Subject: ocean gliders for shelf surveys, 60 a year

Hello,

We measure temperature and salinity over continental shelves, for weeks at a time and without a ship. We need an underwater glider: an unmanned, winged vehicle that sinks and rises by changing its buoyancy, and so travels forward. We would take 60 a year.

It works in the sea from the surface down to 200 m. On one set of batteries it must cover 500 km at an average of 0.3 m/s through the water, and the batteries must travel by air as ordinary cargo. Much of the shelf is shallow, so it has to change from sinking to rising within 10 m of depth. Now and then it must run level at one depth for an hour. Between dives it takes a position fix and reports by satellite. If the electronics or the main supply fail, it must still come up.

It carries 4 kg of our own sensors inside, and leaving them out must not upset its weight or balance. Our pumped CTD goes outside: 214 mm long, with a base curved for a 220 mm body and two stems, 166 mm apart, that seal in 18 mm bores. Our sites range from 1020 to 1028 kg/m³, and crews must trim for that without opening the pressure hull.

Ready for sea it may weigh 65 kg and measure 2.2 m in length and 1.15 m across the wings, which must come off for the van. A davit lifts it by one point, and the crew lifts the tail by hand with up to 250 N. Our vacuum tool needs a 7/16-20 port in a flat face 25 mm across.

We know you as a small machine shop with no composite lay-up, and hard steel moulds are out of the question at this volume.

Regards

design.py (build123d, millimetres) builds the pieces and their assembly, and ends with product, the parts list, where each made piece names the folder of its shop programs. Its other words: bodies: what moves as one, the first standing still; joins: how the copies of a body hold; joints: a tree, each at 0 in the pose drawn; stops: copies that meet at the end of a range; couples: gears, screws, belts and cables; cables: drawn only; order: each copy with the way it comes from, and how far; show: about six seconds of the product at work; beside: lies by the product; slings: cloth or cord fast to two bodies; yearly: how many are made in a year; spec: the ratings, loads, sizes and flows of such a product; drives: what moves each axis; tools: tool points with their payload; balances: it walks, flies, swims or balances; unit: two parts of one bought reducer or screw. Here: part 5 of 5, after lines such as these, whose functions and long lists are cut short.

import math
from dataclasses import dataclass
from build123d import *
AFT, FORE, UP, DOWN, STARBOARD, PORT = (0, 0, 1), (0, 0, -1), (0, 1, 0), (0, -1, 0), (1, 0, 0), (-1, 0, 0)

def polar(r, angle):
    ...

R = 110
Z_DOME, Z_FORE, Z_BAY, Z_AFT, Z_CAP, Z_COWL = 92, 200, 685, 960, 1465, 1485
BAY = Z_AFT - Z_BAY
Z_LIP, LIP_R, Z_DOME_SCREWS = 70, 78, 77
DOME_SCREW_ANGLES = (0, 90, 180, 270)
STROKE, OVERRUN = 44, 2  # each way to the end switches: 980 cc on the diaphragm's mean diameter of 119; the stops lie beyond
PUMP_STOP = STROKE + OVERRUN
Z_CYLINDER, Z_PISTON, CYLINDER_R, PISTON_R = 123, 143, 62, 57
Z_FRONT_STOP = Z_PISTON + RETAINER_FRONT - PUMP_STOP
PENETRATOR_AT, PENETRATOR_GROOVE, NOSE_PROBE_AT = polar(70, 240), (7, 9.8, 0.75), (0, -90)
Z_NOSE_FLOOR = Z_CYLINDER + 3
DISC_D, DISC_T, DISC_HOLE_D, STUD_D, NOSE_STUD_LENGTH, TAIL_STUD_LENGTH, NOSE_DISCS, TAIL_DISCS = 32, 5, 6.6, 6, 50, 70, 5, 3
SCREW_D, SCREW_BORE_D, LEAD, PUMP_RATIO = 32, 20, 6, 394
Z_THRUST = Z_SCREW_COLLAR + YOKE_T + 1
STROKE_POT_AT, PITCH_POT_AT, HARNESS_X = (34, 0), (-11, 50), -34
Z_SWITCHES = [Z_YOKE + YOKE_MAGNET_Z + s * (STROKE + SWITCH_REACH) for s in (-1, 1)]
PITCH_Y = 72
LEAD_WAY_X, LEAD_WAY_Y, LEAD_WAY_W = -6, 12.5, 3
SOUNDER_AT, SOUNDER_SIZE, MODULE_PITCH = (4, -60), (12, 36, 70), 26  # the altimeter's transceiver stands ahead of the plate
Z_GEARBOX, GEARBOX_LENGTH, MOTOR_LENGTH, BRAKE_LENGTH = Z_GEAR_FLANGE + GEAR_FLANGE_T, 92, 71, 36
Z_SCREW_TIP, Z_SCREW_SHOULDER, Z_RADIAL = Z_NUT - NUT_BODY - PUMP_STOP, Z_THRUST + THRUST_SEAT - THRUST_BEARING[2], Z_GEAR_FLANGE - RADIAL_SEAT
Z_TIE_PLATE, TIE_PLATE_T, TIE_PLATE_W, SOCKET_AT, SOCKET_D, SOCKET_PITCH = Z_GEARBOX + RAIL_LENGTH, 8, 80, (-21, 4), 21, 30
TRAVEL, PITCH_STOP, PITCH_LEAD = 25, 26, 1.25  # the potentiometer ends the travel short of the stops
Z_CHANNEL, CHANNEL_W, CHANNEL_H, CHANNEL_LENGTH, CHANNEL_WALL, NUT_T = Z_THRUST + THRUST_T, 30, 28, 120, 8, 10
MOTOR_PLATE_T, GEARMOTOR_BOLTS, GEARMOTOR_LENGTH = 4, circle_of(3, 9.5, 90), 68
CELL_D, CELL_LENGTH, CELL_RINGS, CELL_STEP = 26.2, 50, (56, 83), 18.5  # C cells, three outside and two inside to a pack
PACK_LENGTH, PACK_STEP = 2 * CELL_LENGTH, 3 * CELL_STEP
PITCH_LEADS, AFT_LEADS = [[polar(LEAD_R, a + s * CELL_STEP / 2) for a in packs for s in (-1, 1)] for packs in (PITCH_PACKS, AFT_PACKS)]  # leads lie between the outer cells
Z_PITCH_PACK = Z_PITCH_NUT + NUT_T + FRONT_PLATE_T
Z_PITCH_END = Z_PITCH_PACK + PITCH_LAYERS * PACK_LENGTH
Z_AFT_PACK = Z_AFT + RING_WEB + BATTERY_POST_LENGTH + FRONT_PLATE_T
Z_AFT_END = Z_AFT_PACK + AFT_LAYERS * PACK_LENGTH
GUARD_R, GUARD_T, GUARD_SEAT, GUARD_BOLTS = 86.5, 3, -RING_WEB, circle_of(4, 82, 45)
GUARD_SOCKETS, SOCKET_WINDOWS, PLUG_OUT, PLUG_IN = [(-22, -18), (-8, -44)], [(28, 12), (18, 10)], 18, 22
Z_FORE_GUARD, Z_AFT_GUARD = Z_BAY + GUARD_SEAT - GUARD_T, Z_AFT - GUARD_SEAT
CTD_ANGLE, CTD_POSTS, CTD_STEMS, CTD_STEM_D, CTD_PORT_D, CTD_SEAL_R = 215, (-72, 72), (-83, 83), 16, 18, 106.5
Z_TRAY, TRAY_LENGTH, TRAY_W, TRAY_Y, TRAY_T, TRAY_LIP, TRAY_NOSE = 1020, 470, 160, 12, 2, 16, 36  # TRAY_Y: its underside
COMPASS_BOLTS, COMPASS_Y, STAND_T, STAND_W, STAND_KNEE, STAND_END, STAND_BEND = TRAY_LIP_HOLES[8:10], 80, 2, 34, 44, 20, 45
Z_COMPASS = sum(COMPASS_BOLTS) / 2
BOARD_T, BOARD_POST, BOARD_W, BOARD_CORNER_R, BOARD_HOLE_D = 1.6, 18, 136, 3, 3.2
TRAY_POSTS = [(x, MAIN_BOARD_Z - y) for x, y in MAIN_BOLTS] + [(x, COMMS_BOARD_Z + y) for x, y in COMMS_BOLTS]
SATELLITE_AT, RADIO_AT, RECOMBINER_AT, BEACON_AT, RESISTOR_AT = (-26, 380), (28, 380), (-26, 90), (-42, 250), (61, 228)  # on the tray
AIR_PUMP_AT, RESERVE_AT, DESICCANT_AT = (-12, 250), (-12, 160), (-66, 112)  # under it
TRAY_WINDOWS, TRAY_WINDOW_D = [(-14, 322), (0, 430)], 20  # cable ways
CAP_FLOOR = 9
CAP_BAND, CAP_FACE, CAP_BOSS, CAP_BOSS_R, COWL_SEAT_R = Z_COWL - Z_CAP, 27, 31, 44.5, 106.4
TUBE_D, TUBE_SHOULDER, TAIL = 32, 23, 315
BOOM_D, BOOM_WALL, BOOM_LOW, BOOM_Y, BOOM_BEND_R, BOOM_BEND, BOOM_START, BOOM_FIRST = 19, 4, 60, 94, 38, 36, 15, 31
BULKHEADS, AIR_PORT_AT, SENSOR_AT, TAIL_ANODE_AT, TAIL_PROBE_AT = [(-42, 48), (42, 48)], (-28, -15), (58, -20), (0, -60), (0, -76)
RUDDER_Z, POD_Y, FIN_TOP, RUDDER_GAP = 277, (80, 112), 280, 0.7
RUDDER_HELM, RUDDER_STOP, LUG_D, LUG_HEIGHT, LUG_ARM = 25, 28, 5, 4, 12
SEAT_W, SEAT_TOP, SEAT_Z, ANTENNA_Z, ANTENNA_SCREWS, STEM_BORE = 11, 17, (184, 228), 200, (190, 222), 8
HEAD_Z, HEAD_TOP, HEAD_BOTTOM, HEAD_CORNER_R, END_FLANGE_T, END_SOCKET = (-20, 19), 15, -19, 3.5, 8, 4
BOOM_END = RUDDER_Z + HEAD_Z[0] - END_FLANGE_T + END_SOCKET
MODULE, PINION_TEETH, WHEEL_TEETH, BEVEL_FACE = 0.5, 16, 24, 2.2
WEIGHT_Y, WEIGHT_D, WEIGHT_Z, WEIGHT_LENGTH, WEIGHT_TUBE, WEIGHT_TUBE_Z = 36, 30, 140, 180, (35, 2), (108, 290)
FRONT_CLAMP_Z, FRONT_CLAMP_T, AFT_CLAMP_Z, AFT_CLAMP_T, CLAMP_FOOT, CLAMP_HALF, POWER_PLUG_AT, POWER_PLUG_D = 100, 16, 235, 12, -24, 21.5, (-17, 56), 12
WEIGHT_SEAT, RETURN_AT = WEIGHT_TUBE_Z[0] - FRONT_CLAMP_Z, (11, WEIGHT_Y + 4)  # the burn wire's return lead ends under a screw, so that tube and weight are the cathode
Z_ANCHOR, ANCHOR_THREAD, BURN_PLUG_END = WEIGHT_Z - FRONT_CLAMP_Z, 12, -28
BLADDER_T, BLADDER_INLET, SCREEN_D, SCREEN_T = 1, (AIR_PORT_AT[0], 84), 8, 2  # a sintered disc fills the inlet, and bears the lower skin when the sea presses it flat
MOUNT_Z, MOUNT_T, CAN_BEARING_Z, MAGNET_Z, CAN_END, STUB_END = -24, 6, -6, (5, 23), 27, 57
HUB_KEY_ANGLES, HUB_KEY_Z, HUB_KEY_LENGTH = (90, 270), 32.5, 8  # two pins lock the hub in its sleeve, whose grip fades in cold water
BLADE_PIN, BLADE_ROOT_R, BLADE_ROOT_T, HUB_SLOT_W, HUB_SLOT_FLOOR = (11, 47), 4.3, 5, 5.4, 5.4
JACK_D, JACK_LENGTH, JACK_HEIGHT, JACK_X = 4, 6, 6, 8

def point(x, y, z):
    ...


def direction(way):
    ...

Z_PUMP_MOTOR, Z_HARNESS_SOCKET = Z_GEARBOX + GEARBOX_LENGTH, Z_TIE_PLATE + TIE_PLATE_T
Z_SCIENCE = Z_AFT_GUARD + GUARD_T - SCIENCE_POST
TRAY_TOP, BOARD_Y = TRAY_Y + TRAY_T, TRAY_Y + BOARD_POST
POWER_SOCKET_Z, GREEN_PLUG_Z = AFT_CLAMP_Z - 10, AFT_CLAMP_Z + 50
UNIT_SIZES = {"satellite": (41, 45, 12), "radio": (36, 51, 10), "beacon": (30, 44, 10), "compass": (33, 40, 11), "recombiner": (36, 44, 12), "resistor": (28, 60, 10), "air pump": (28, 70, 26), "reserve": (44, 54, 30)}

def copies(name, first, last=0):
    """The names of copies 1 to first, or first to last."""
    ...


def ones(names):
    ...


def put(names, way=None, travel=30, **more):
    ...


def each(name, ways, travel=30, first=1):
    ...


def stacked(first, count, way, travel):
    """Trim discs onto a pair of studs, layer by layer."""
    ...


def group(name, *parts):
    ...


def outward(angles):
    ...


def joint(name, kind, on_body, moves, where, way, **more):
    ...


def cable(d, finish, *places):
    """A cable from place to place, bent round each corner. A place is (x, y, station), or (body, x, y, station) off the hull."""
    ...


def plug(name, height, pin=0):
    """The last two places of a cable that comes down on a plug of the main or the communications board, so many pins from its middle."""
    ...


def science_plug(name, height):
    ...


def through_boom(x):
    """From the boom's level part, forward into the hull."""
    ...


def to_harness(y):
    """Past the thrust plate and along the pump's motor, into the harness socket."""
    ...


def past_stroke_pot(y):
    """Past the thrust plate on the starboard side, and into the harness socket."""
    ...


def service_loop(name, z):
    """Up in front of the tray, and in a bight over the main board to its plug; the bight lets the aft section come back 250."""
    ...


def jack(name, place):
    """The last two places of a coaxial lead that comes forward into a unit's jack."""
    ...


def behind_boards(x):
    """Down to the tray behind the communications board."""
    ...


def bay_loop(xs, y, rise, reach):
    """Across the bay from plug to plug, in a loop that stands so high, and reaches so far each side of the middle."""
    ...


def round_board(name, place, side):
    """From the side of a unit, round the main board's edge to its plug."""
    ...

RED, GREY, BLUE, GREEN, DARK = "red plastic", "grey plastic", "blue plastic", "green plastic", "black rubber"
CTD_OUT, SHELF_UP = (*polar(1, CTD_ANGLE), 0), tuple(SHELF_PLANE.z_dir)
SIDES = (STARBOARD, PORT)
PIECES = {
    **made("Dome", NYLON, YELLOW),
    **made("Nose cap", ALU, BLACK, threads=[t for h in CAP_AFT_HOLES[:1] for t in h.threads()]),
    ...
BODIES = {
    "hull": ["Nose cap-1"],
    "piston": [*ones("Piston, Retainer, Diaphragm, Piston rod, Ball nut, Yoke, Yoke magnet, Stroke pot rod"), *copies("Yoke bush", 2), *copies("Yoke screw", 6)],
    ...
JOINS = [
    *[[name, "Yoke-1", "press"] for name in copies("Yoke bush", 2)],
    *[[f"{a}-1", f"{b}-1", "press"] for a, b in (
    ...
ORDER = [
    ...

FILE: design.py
    group("rudder head", put("Rudder head"), put("Shaft seal", UP), put("Back-up ring", UP), put(["Shaft seal-2"], UP), put("Rudder bush", UP), put("Rudder shaft", UP, 40),
          put("Bevel wheel", DOWN), put("@rudder motor", FORE), put("@gear plug", DOWN)),
    group("antenna", put("Antenna"), put("Antenna seal", DOWN)),
    group("rotor", put("Thruster motor, Thruster motor shaft"), put("Motor mount", AFT), put(copies("Thruster motor screw", 3), AFT), put("Magnet rotor", AFT), put(["Shaft set screw-2"], UP),
          put("Rotor bearing inner, Rotor bearing outer", AFT, 40), put("Inner magnet", AFT)),
    group("can", put("Thruster can"), put("Can seal", FORE)),
    group("tail tube", put("Tail tube"), put("Tube seal", FORE), put("@rotor", AFT, 100), put("@can", AFT, 50)),
    # The tail's leads are plugged into the open tray before the aft hull covers it. The leads from the bay are plugged in through the hull's front mouth, 150 short of home.
    group("aft section", put("Aft cap"), put(["Cap pin-2"], FORE), put(copies("Hull seal", 9, 10), FORE), put(copies("Port seal", 2), AFT), put([*ones("Air fitting, Relief valve, Tail anode"), *copies("Bulkhead connector", 2)], AFT, 45),
          put("Sensor seal", FORE, 70), put(["Pressure sensor-1", "Leak probe-2"], FORE, 70), put("@tray", FORE, 70), put(copies("Mount screw", 2), FORE, 500),
          put("@boom", AFT, 60), put(copies("Boom screw", 4), AFT, 20), put("@rudder head", AFT, 70), put(["End flange screw-3"], FORE, 20),
          put(copies("End flange screw", 2), path=[direction((0, 0, -15)), direction((0, 30, 0))]), put("@antenna", UP), put(copies("Antenna screw", 2), UP),
          put("Belly cover", DOWN), put(copies("Belly screw", 2), DOWN), put("@tail tube", AFT, 60), put("Aft hull", FORE, 850)),
    put("@aft section", AFT, 850), put("Vacuum plug", AFT, 45), put(copies("Tail stud", 2), AFT), *stacked(2 * NOSE_DISCS + 1, TAIL_DISCS, AFT, TAIL_STUD_LENGTH), put(copies("Trim nut", 3, 4), AFT, TAIL_STUD_LENGTH),
    group("weight", put("Drop weight"), put("Burn wire, Burn bushing, Burn anchor", FORE, 60)),
    group("bladder", put("Bladder elbow"), put("Inlet screen", DOWN), put("Upper skin", DOWN), put("Lower skin", DOWN)),
    group("release", put("Front clamp"), put("Weight tube", AFT), put("Aft clamp", AFT, 70), put("Release spring", AFT, 190), put("@weight", AFT, 200), put("E-ring", PORT), put("Return screw", FORE), put("Burn plug", FORE, 20),
          put("Power socket", AFT, 40), put("Socket shell", UP), put("Shell screw", UP)),
    put("@release", AFT, 290), put("Crossbar", AFT, 80), put(copies("Clamp set screw", 4), STARBOARD), put("Crossbar set screw", DOWN),
    put("@bladder", DOWN), put("Bladder washer", DOWN), put("Bladder screw", DOWN),
    # The cowling's slit also springs open over the pod, so that in service the fin stays on
    put("Cowling", path=[direction(move) for move in ((0, 0, 110), (0, 15, 0), (0, 0, 30), (0, 20, 0), (0, 0, 240))]), put(copies("Cowling washer", 2), AFT), put(copies("Cowling screw", 2), AFT),
    put("Fin", UP, 200), put(["Fin screw-1", "Fin screw-3"], STARBOARD), put(["Fin screw-2", "Fin screw-4"], PORT),
    put("Rudder", AFT, 50), put(copies("Rudder screw", 2), STARBOARD), put("Pivot insert", UP), put("Pivot screw", UP), put("Green plug", AFT, 45), put("Red plug", PORT, 80),
    group("propeller", put("Hub sleeve"), put("Outer magnet", FORE), put("Propeller hub", AFT), *each("Hub pin", outward(HUB_KEY_ANGLES)), put(copies("Blade", 2), AFT), put(copies("Blade pin", 2), UP)),
    put("@propeller", AFT, 60), put("End washer", AFT, 80), put("End bolt", AFT, 90),
    group("altimeter", put("Altimeter bracket"), put("Altimeter", tuple(-v for v in SHELF_UP)), put(copies("Altimeter screw", 4), SHELF_UP)),
    put("Pump head", FORE), put("Nose anode", FORE), put("@altimeter", FORE), put(copies("Head screw", 12), FORE),
    put(copies("Nose stud", 2), FORE), *stacked(1, NOSE_DISCS, FORE, NOSE_STUD_LENGTH), put(copies("Trim nut", 2), FORE, NOSE_STUD_LENGTH), put("Dome", FORE, 90), *each("Dome screw", outward(DOME_SCREW_ANGLES)),
    *[step for k, side, top, under in ((1, STARBOARD, UP, DOWN), (2, PORT, DOWN, UP)) for step in (
        group(f"rail {k}", put([f"Wing rail-{k}"]), put(copies("Trim weight", 3 * k - 2, 3 * k), SIDES[k % 2]), put(copies("Wing lock nut", 2 * k - 1, 2 * k), under), put([f"Wing lock screw-{2 * k - 1}"], top, 20)),
        put(f"@rail {k}", side), put(copies("Wing rail screw", 2 * k - 1, 2 * k), side),
        put([f"Wing-{k}"], path=[direction((0, 0, 13.5)), direction((30 * side[0], 0, 0))]), put([f"Wing lock screw-{2 * k}"], top, 20))],
]

SIGNAL_AT, POWER_AT = GUARD_SOCKETS
Z_PLUG_FORE, Z_PLUG_AFT, Z_TRAY_END = Z_FORE_GUARD - PLUG_OUT, Z_AFT_GUARD + GUARD_T + PLUG_OUT, Z_TRAY + TRAY_WINDOWS[1][1] + 2
MOVES, Z_PITCH_MOTOR_END, Z_CTD_LEAD = "pitch battery", Z_CHANNEL + CHANNEL_LENGTH + MOTOR_PLATE_T + GEARMOTOR_LENGTH, Z_BAY + BAY / 2 + CTD_STEMS[1]

FORE_LOOP = [(20, 62), (-40, 62), (-72, 20), (-66, SIGNAL_AT[1]), (SIGNAL_AT[0] - 15, SIGNAL_AT[1])]  # it lets the bay come back 250
COAX_ENDS = [plug("antenna", 28), behind_boards(RADIO_AT[0] + JACK_X) + jack("radio", RADIO_AT), behind_boards(SATELLITE_AT[0] + JACK_X) + jack("satellite", SATELLITE_AT),
             [*behind_boards(-52), (-52, TRAY_TOP + JACK_HEIGHT, Z_TRAY + 310), *jack("beacon", BEACON_AT)]]

# Supply: 24 alkaline packs in parallel, 15 V, 190 Ah, through a 15 A fuse and the main board's switch, which the green plug closes. Without the plug every drive is dead.
#   Switch and emergency rail answer only to a short of under 450 Ohm, so a wet socket leaves them off; the red plug then seals it.
#   The two batteries have Mini-Fit plugs, and either suits either header; the pump has a VH plug, which fits neither.
# Rails: 15 V 10 A for the drives, with resettable fuses on the branches to the nose and the bay (0.75 A each), the air pump (1.1 A), the tail and the brake resistor (3 A each);
#   5 V 1 A for compass and sensors; 3.3 V 0.3 A for the processors; a switched 5 V 2 A for the satellite modem and a switched 5 V 1 A for the radio modem, both off in a dive.
# Emergency rail: 0.75 A from the main rail, or from the 9 V reserve pack when that has failed, armed by the green plug. It feeds the Argos beacon, and the burn wire through a high-side transistor, so that the wire lies dead in the sea until fired.
#   A counter on this rail fires the wire when the main processor has not reset it for two minutes. The current returns through the sea to the weight's tube.
# Main board: pump motor on a bridge of four 70 A transistors, which a shunt and comparators hold to 7 A either way, and which each end switch blocks in its direction.
#   What the sea feeds back through the pump, 25 W at 200 m, goes into the brake resistor from 17.3 V. Pitch motor (held to 0.7 A), latching brake and latching vent valve each on a reversing 3.6 A bridge; the air pump on a transistor;
#   both potentiometers and the fore leak probe on inputs; altimeter transceiver, compass and science board on serial ports. All that lies in the nose goes through the bay and the fore harness.
# Communications board, on the flat cable: rudder motor (0.3 A) and thruster motor (1.6 A) on 3.6 A bridges; rudder encoder (homed against a lug), pressure sensor and aft leak probe on inputs; both modems, the GPS receiver and the link to the main board, each on a serial port of its own.
#   The antenna has a coaxial lead each for the GPS receiver, the radio modem, the satellite modem and the beacon.
# Science board: 15 V from the bay's harness; it switches the CTD's plus lead and reads it by RS-232. A green lead bonds the bay to the tray, and so to both anodes.
#   The harness has a JST XH plug and the CTD's lead a JST PH plug, and neither fits the other's header.
CABLES = [
    *[cable(3, RED, (MOVES, *a, Z_PITCH_PACK + CELL_LENGTH), (MOVES, *a, Z_PITCH_END + 14), (MOVES, *b, Z_PITCH_END + 14), (MOVES, *b, Z_PITCH_END - CELL_LENGTH)) for a, b in zip(PITCH_LEADS[1::2], PITCH_LEADS[2::2])],
    cable(4, RED, (MOVES, *PITCH_LEADS[-1], Z_PITCH_END - CELL_LENGTH), (MOVES, *PITCH_LEADS[-1], Z_PITCH_END + 14), (MOVES, 76, 20, Z_PITCH_END + 14), (62, -44, Z_PLUG_FORE + 8), (POWER_AT[0] + SOCKET_WINDOWS[1][0] / 2 + 1, POWER_AT[1], Z_PLUG_FORE + 8)),
    *[cable(3, RED, (*a, Z_AFT_END - CELL_LENGTH), (*a, Z_AFT_PACK - 22), (*b, Z_AFT_PACK - 22), (*b, Z_AFT_PACK + CELL_LENGTH)) for a, b in zip(AFT_LEADS[1::2], AFT_LEADS[2::2])],
    cable(4, RED, (*AFT_LEADS[0], Z_AFT_PACK + CELL_LENGTH), (*AFT_LEADS[0], Z_AFT_PACK - 26), (-56, -16, Z_AFT_PACK - 26), *service_loop("aft battery", Z_AFT_PACK - 26)),
    *[cable(3, RED, (MOVES, *place, Z_PITCH_PACK + CELL_LENGTH), (MOVES, *place, Z_PITCH_END - CELL_LENGTH)) for place in (PITCH_LEADS[0], PITCH_LEADS[-1])],

    cable(3, RED, (*AFT_LEADS[-1], Z_AFT_PACK + CELL_LENGTH), (*AFT_LEADS[-1], Z_AFT_END - CELL_LENGTH)),
    cable(3.5, BLUE, (-17.5, 6, Z_PUMP_MOTOR + 40), (-28, 10, Z_PUMP_MOTOR + 60), (-28, 10, Z_TIE_PLATE - 4)),  # pump motor
    cable(2.5, GREY, (-15, 0, Z_PUMP_MOTOR + MOTOR_LENGTH + BRAKE_LENGTH), (-15, 0, Z_TIE_PLATE - 4)),  # brake
    cable(2, GREY, (*STROKE_POT_AT, Z_CHANNEL + 130), (*STROKE_POT_AT, Z_TIE_PLATE - 12), (-14, 8, Z_TIE_PLATE - 12), (-14, 8, Z_TIE_PLATE - 4)),
    cable(2.5, RED, (2, PITCH_Y - 3, Z_PITCH_MOTOR_END), (2, PITCH_Y - 3, Z_PITCH_MOTOR_END + 10), *[(LEAD_WAY_X, PITCH_Y + LEAD_WAY_Y, z) for z in (Z_PITCH_MOTOR_END + 10, Z_THRUST - 14)],
          (-34, 62, Z_THRUST - 14), (-50, 28, Z_THRUST - 14), *to_harness(8)),  # pitch motor; silicone beds it in its groove
    cable(2, GREY, (*PITCH_POT_AT, Z_THRUST - 90), (*PITCH_POT_AT, Z_THRUST - 98), (-54, 24, Z_THRUST - 98), *to_harness(4)),
    cable(3, DARK, (-15, -28, 30), (-28, -28, 30), (-31, -54, 55), (*PENETRATOR_AT, Z_LIP - 7), (*PENETRATOR_AT, Z_FORE + 15), (-8, -62, Z_THRUST - 94), (-8, -62, Z_THRUST - SOUNDER_SIZE[2])),  # altimeter
    cable(3, GREY, (SOUNDER_AT[0] + SOUNDER_SIZE[1] / 2, SOUNDER_AT[1], Z_THRUST - 46), (34, SOUNDER_AT[1], Z_THRUST - 46), (54, -24, Z_THRUST - 36), *past_stroke_pot(-10.5)),  # its transceiver, four cores
    *[cable(2, GREY, (53, -40.5, z), (60, -33, z), *past_stroke_pot(y)[k:]) for z, y, k in zip(Z_SWITCHES, (-13.5, -16.5), (0, 1))],  # end switches
    cable(2, GREY, (*NOSE_PROBE_AT, Z_NOSE_FLOOR + 22), (*NOSE_PROBE_AT, Z_FORE - 22), (-52, -72, 212), (-74, -46, 240), *to_harness(-4)),  # fore leak probe
    *[cable(3.5, finish, (x, SOCKET_AT[1], Z_HARNESS_SOCKET + 18), (x, SOCKET_AT[1], z), *[(*p, z) for p in FORE_LOOP]) for x, z, finish in ((-18, Z_PLUG_FORE + 7.5, BLUE), (-25, Z_PLUG_FORE + 11.5, GREY))],
    cable(7, GREY, *bay_loop((-26, -18), SIGNAL_AT[1], 48, 55)), cable(5, RED, *bay_loop((-11, -5), POWER_AT[1], 34, 62)),  # each has 280 of slack
    cable(4, DARK, *[(*p, Z_CTD_LEAD) for p in (polar(R - 24, CTD_ANGLE), (-74, -25), (-42, -25))], (-42, -25, Z_CTD_LEAD - 100), (-42, 12, Z_CTD_LEAD - 100), (-42, 12, Z_CTD_LEAD - 10), *science_plug("ctd", 30)),
    cable(4.5, GREY, (-12, SIGNAL_AT[1], Z_AFT_GUARD + GUARD_T - PLUG_IN), (-12, SIGNAL_AT[1], Z_SCIENCE - BOARD_T - 20), *science_plug("harness", 20)),
    cable(5, RED, (*POWER_AT, Z_PLUG_AFT), (*POWER_AT, Z_PLUG_AFT + 27), *service_loop("pitch battery", Z_PLUG_AFT + 27)),
    cable(5, GREY, (-26, SIGNAL_AT[1], Z_PLUG_AFT), (-26, SIGNAL_AT[1], Z_PLUG_AFT + 21), *service_loop("harness", Z_PLUG_AFT + 21)),
    cable(3.5, BLUE, (-14, SIGNAL_AT[1], Z_PLUG_AFT), (-14, SIGNAL_AT[1], Z_PLUG_AFT + 14), *service_loop("pump", Z_PLUG_AFT + 14)),
    cable(2, GREEN, (*GUARD_BOLTS[0], Z_AFT_GUARD + GUARD_T + 2), (*GUARD_BOLTS[0], Z_PLUG_AFT), (58, 74, Z_TRAY), (58, 74, Z_TRAY + 130), (62, 54, Z_TRAY + 130),
          *[(TRAY_POSTS[5][0], y, Z_TRAY + TRAY_POSTS[5][1]) for y in (54, BOARD_Y + BOARD_T + 1.5)]),  # bonding lead, on a push-on tab under a board screw
    *[cable(2.5, finish, *round_board(name, place, side)) for name, place, side, finish in (("beacon", BEACON_AT, -1, GREY), ("resistor", RESISTOR_AT, 1, RED))],
    cable(2.5, GREY, *[(-10, COMPASS_Y + 5, Z_TRAY + Z_COMPASS - UNIT_SIZES["compass"][0] / 2 - ahead) for ahead in (0, 14)], *plug("compass", 36)),
    *[cable(2, finish, (x - 13, 0, Z_TRAY + RESERVE_AT[1] + UNIT_SIZES["reserve"][1] / 2), (x - 13, 0, Z_TRAY + 300), (x, 0, Z_TRAY + 322), (x, 52, Z_TRAY + 322), *plug("reserve", 20, pin))
      for x, pin, finish in ((-19.5, -0.5, RED), (-17, 0.5, DARK))],  # reserve pack, one lead to each pin
    cable(3, RED, (-14, 0, Z_TRAY + AIR_PUMP_AT[1] + 35), (-14, 0, Z_TRAY + 322), (-14, 46, Z_TRAY + 322), *plug("air pump", 14)),
    cable(6, "clear", (-10, -9, Z_TRAY + AIR_PUMP_AT[1] + 35), (-10, -9, Z_TRAY + 320), (*AIR_PORT_AT, Z_TRAY + 400), (*AIR_PORT_AT, Z_COWL - 3)),  # air hose
    cable(6, "clear", (*AIR_PORT_AT, Z_COWL + CAP_BOSS + 19), (BLADDER_INLET[0], CLAMP_FOOT + 8, Z_COWL + BLADDER_INLET[1] - 16)),
    cable(1, GREY, *plug("comms", 20)[::-1], *plug("main", 20)),  # flat cable, 20 ways
    *[cable(2.5, GREY, (x, 20, Z_TRAY + z - UNIT_SIZES[name][1] / 2), (x, 20, Z_TRAY + 327), (x, 44, Z_TRAY + 327), *plug(name, 12)) for name, (x, z) in (("satellite", SATELLITE_AT), ("radio", RADIO_AT))],
    cable(2.5, DARK, (*SENSOR_AT, Z_COWL + CAP_FLOOR - 40), (*SENSOR_AT, Z_CAP - 24), (87, -4, Z_CAP - 24), (84, 42, Z_CAP - 28), *plug("pressure", 12)),
    cable(2, GREY, (*TAIL_PROBE_AT, Z_COWL + CAP_FLOOR - 22), (*TAIL_PROBE_AT, Z_TRAY_END), (-4, 44, Z_TRAY_END), *plug("leak", 12)),
    cable(3, RED, (0, 0, Z_COWL + TAIL + MOUNT_Z - GEARMOTOR_LENGTH), (0, 0, Z_COWL + 80), (2, -7, Z_COWL + 40), (2, -7, Z_TRAY_END), (2, 50, Z_TRAY_END), *plug("thruster", 18)),
    cable(3, RED, (-3.1, BOOM_Y, Z_COWL + RUDDER_Z + HEAD_Z[0] - 52), *through_boom(-3.1), *plug("rudder", 28)),
    *[cable(1.4, DARK, (2.2 - 1.5 * k, BOOM_Y + SEAT_TOP - 6.5, Z_COWL + ANTENNA_Z), (x, BOOM_Y, Z_COWL + ANTENNA_Z - 2), *through_boom(x), (x, BOOM_LOW, Z_CAP + 5), *end) for k, (x, end) in enumerate(zip((3.7, 2.2, 0.7, -0.8), COAX_ENDS))],
    cable(3, RED, (*BULKHEADS[0], Z_COWL + CAP_FACE - 24), *plug("switch", 16)),
    cable(3, RED, (*BULKHEADS[1], Z_COWL + CAP_FACE - 24), (*BULKHEADS[1], Z_CAP + 8), (54, 60, Z_CAP - 15), *plug("burn wire", 28)),
    cable(5, DARK, (*BULKHEADS[0], Z_COWL + CAP_FACE + 34), (*BULKHEADS[0], Z_COWL + 100), (*POWER_PLUG_AT, Z_COWL + 190), (*POWER_PLUG_AT, Z_COWL + POWER_SOCKET_Z)),
    cable(3, DARK, (*BULKHEADS[1], Z_COWL + CAP_FACE + 34), (*BULKHEADS[1], Z_COWL + 120), (60, WEIGHT_Y, Z_COWL + 120),
          *[(x, WEIGHT_Y, Z_COWL + FRONT_CLAMP_Z + BURN_PLUG_END - ahead) for x, ahead in ((60, 14), (0, 14), (0, 0))]),  # burn wire, with a bight for pulling its plug
    cable(2, DARK, (45, 48, Z_COWL + CAP_FACE + 34), (45, 48, Z_COWL + 82), (*RETURN_AT, Z_COWL + 88), (*RETURN_AT, Z_COWL + FRONT_CLAMP_Z - 1.5)),  # its return
]

product = {
    "name": "Slocum underwater glider",
    "yearly": 60,
    "pieces": PIECES,
    "bodies": BODIES,
    "joins": JOINS,
    "joints": [
        joint("pump", "slide", "hull", "piston", (0, 0, Z_PISTON), AFT, range=[-PUMP_STOP, PUMP_STOP]),
        joint("ball screw", "hinge", "hull", "ball screw", (0, 0, Z_RADIAL), AFT),
        joint("pump rotor", "hinge", "hull", "pump rotor", (0, 0, Z_PUMP_MOTOR), AFT),
        joint("pitch", "slide", "hull", "pitch battery", (0, 0, Z_PITCH_PACK + PACK_LENGTH), AFT, range=[-PITCH_STOP, PITCH_STOP]),
        joint("pitch screw", "hinge", "hull", "pitch screw", (0, PITCH_Y, Z_CHANNEL), AFT),
        joint("rudder", "hinge", "hull", "rudder", (0, BOOM_Y, Z_COWL + RUDDER_Z), UP, range=[-RUDDER_STOP, RUDDER_STOP]),
        joint("rudder pinion", "hinge", "hull", "rudder pinion", (0, BOOM_Y, Z_COWL + RUDDER_Z + HEAD_Z[0]), AFT),
        joint("propeller", "hinge", "hull", "propeller", (0, 0, Z_COWL + TAIL + CAN_END), AFT),
        joint("first blade", "hinge", "propeller", "first blade", (BLADE_PIN[0], 0, Z_COWL + TAIL + BLADE_PIN[1]), UP, range=[0, 90], holds_by="load"),
        joint("second blade", "hinge", "propeller", "second blade", (-BLADE_PIN[0], 0, Z_COWL + TAIL + BLADE_PIN[1]), DOWN, range=[0, 90], holds_by="load"),
    ],
    "stops": [
        {"joint": "pump", "at": -PUMP_STOP, "between": ones("Retainer, Nose cap")},
        {"joint": "pump", "at": PUMP_STOP, "between": ones("Ball nut, Ball screw")},
        *[{"joint": "rudder", "at": end, "between": ones("Rudder, Fin")} for end in (-RUDDER_STOP, RUDDER_STOP)],
        *[{"joint": "pitch", "at": end, "between": ones("Pitch nut, Pitch channel")} for end in (-PITCH_STOP, PITCH_STOP)],
        *[{"joint": name, "at": end, "between": [f"Blade-{k}", "Propeller hub-1"]} for k, name in enumerate(("first blade", "second blade"), 1) for end in (0, 90)],
    ],
    "couples": [
        {"follows": "ball screw", "drive": "pump", "ratio": -360 / LEAD, "between": ones("Ball screw, Ball nut"), "unit": True},
        {"follows": "pump rotor", "drive": "ball screw", "ratio": PUMP_RATIO, "between": ones("Pump rotor, Pump output shaft"), "unit": True},
        {"follows": "pitch screw", "drive": "pitch", "ratio": -360 / PITCH_LEAD, "between": ones("Pitch screw, Pitch nut")},
        {"follows": "rudder pinion", "drive": "rudder", "ratio": -WHEEL_TEETH / PINION_TEETH, "between": ones("Bevel pinion, Bevel wheel")},
    ],
    "slings": [["Diaphragm-1", "hull", "piston"]],
    "drives": [
        {"joint": "pump", "by": ones("Pump motor, Pump rotor"), "rated": 26500, "peak": 33400, "speed": 1.8, "brake": True},  # motor 0.105 N m, gearbox 68% and ball screw 90% efficient
        {"joint": "pitch", "by": ones("Pitch motor, Pitch motor shaft"), "rated": 370, "peak": 600, "speed": 1.9},  # 0.3 N m on an M8 screw, 25% efficient
        {"joint": "rudder", "by": ones("Rudder motor, Rudder motor shaft"), "rated": 0.3, "peak": 0.45, "speed": 120},  # motor 1.3 mN m, gearbox 62% and bevel pair 95% efficient
        {"joint": "propeller", "by": ones("Thruster motor, Thruster motor shaft"), "rated": 0.13, "peak": 0.25, "speed": 3600},  # motor 10 mN m, gearbox 81% efficient
    ],
    "tools": [{"on": "Bay shell-1", "at": point(0, 0, Z_BAY + BAY / 2), "payload_kg": 4}],  # the bay's rating; its eight bars of 0.5 kg come out as sensors go in
    "balances": True,
    "beside": ["Red plug-1"],
    "cables": CABLES,
    "order": ORDER,
    "show": [
        {"move": {"pump": STROKE, "pitch": -TRAVEL}, "seconds": 1.2},  # takes in water, nose down: it dives
        {"move": {"rudder": RUDDER_HELM}, "seconds": 0.6},
        {"move": {"pump": -STROKE, "pitch": TRAVEL, "rudder": -RUDDER_HELM}, "seconds": 1.6},  # pushes the water out, nose up: it climbs
        {"move": {"pump": 0, "pitch": 0, "rudder": 0, "first blade": 90, "second blade": 90, "propeller": 360}, "seconds": 1},
        {"move": {"propeller": 1440}, "seconds": 1.4, "steady": True},  # level flight on the thruster
        {"move": {"first blade": 0, "second blade": 0}, "seconds": 0.5},
    ],
    "spec": {
        "grams": 57200, "volts": 15, "watts": 120, "size": [1004, None, None],
        "flows": [{"of": "sea water", "bar": 20, "in": point(0, 0, Z_LIP - 20), "out": point(30, 0, Z_FRONT_STOP - 5), "bore": 13}],
        "loads": [{"on": "Lifting eye-1", "newtons": 570, "way": direction(UP)}, {"joint": "pump", "newtons": 22400},  # its own weight; the sea on the piston at 200 m
                  {"on": "Boom-1", "newtons": 250, "way": direction(UP), "at": point(0, BOOM_Y - BOOM_D / 2, Z_COWL + BOOM_END - 10)}],  # the tail lifted by its pod
    },
}
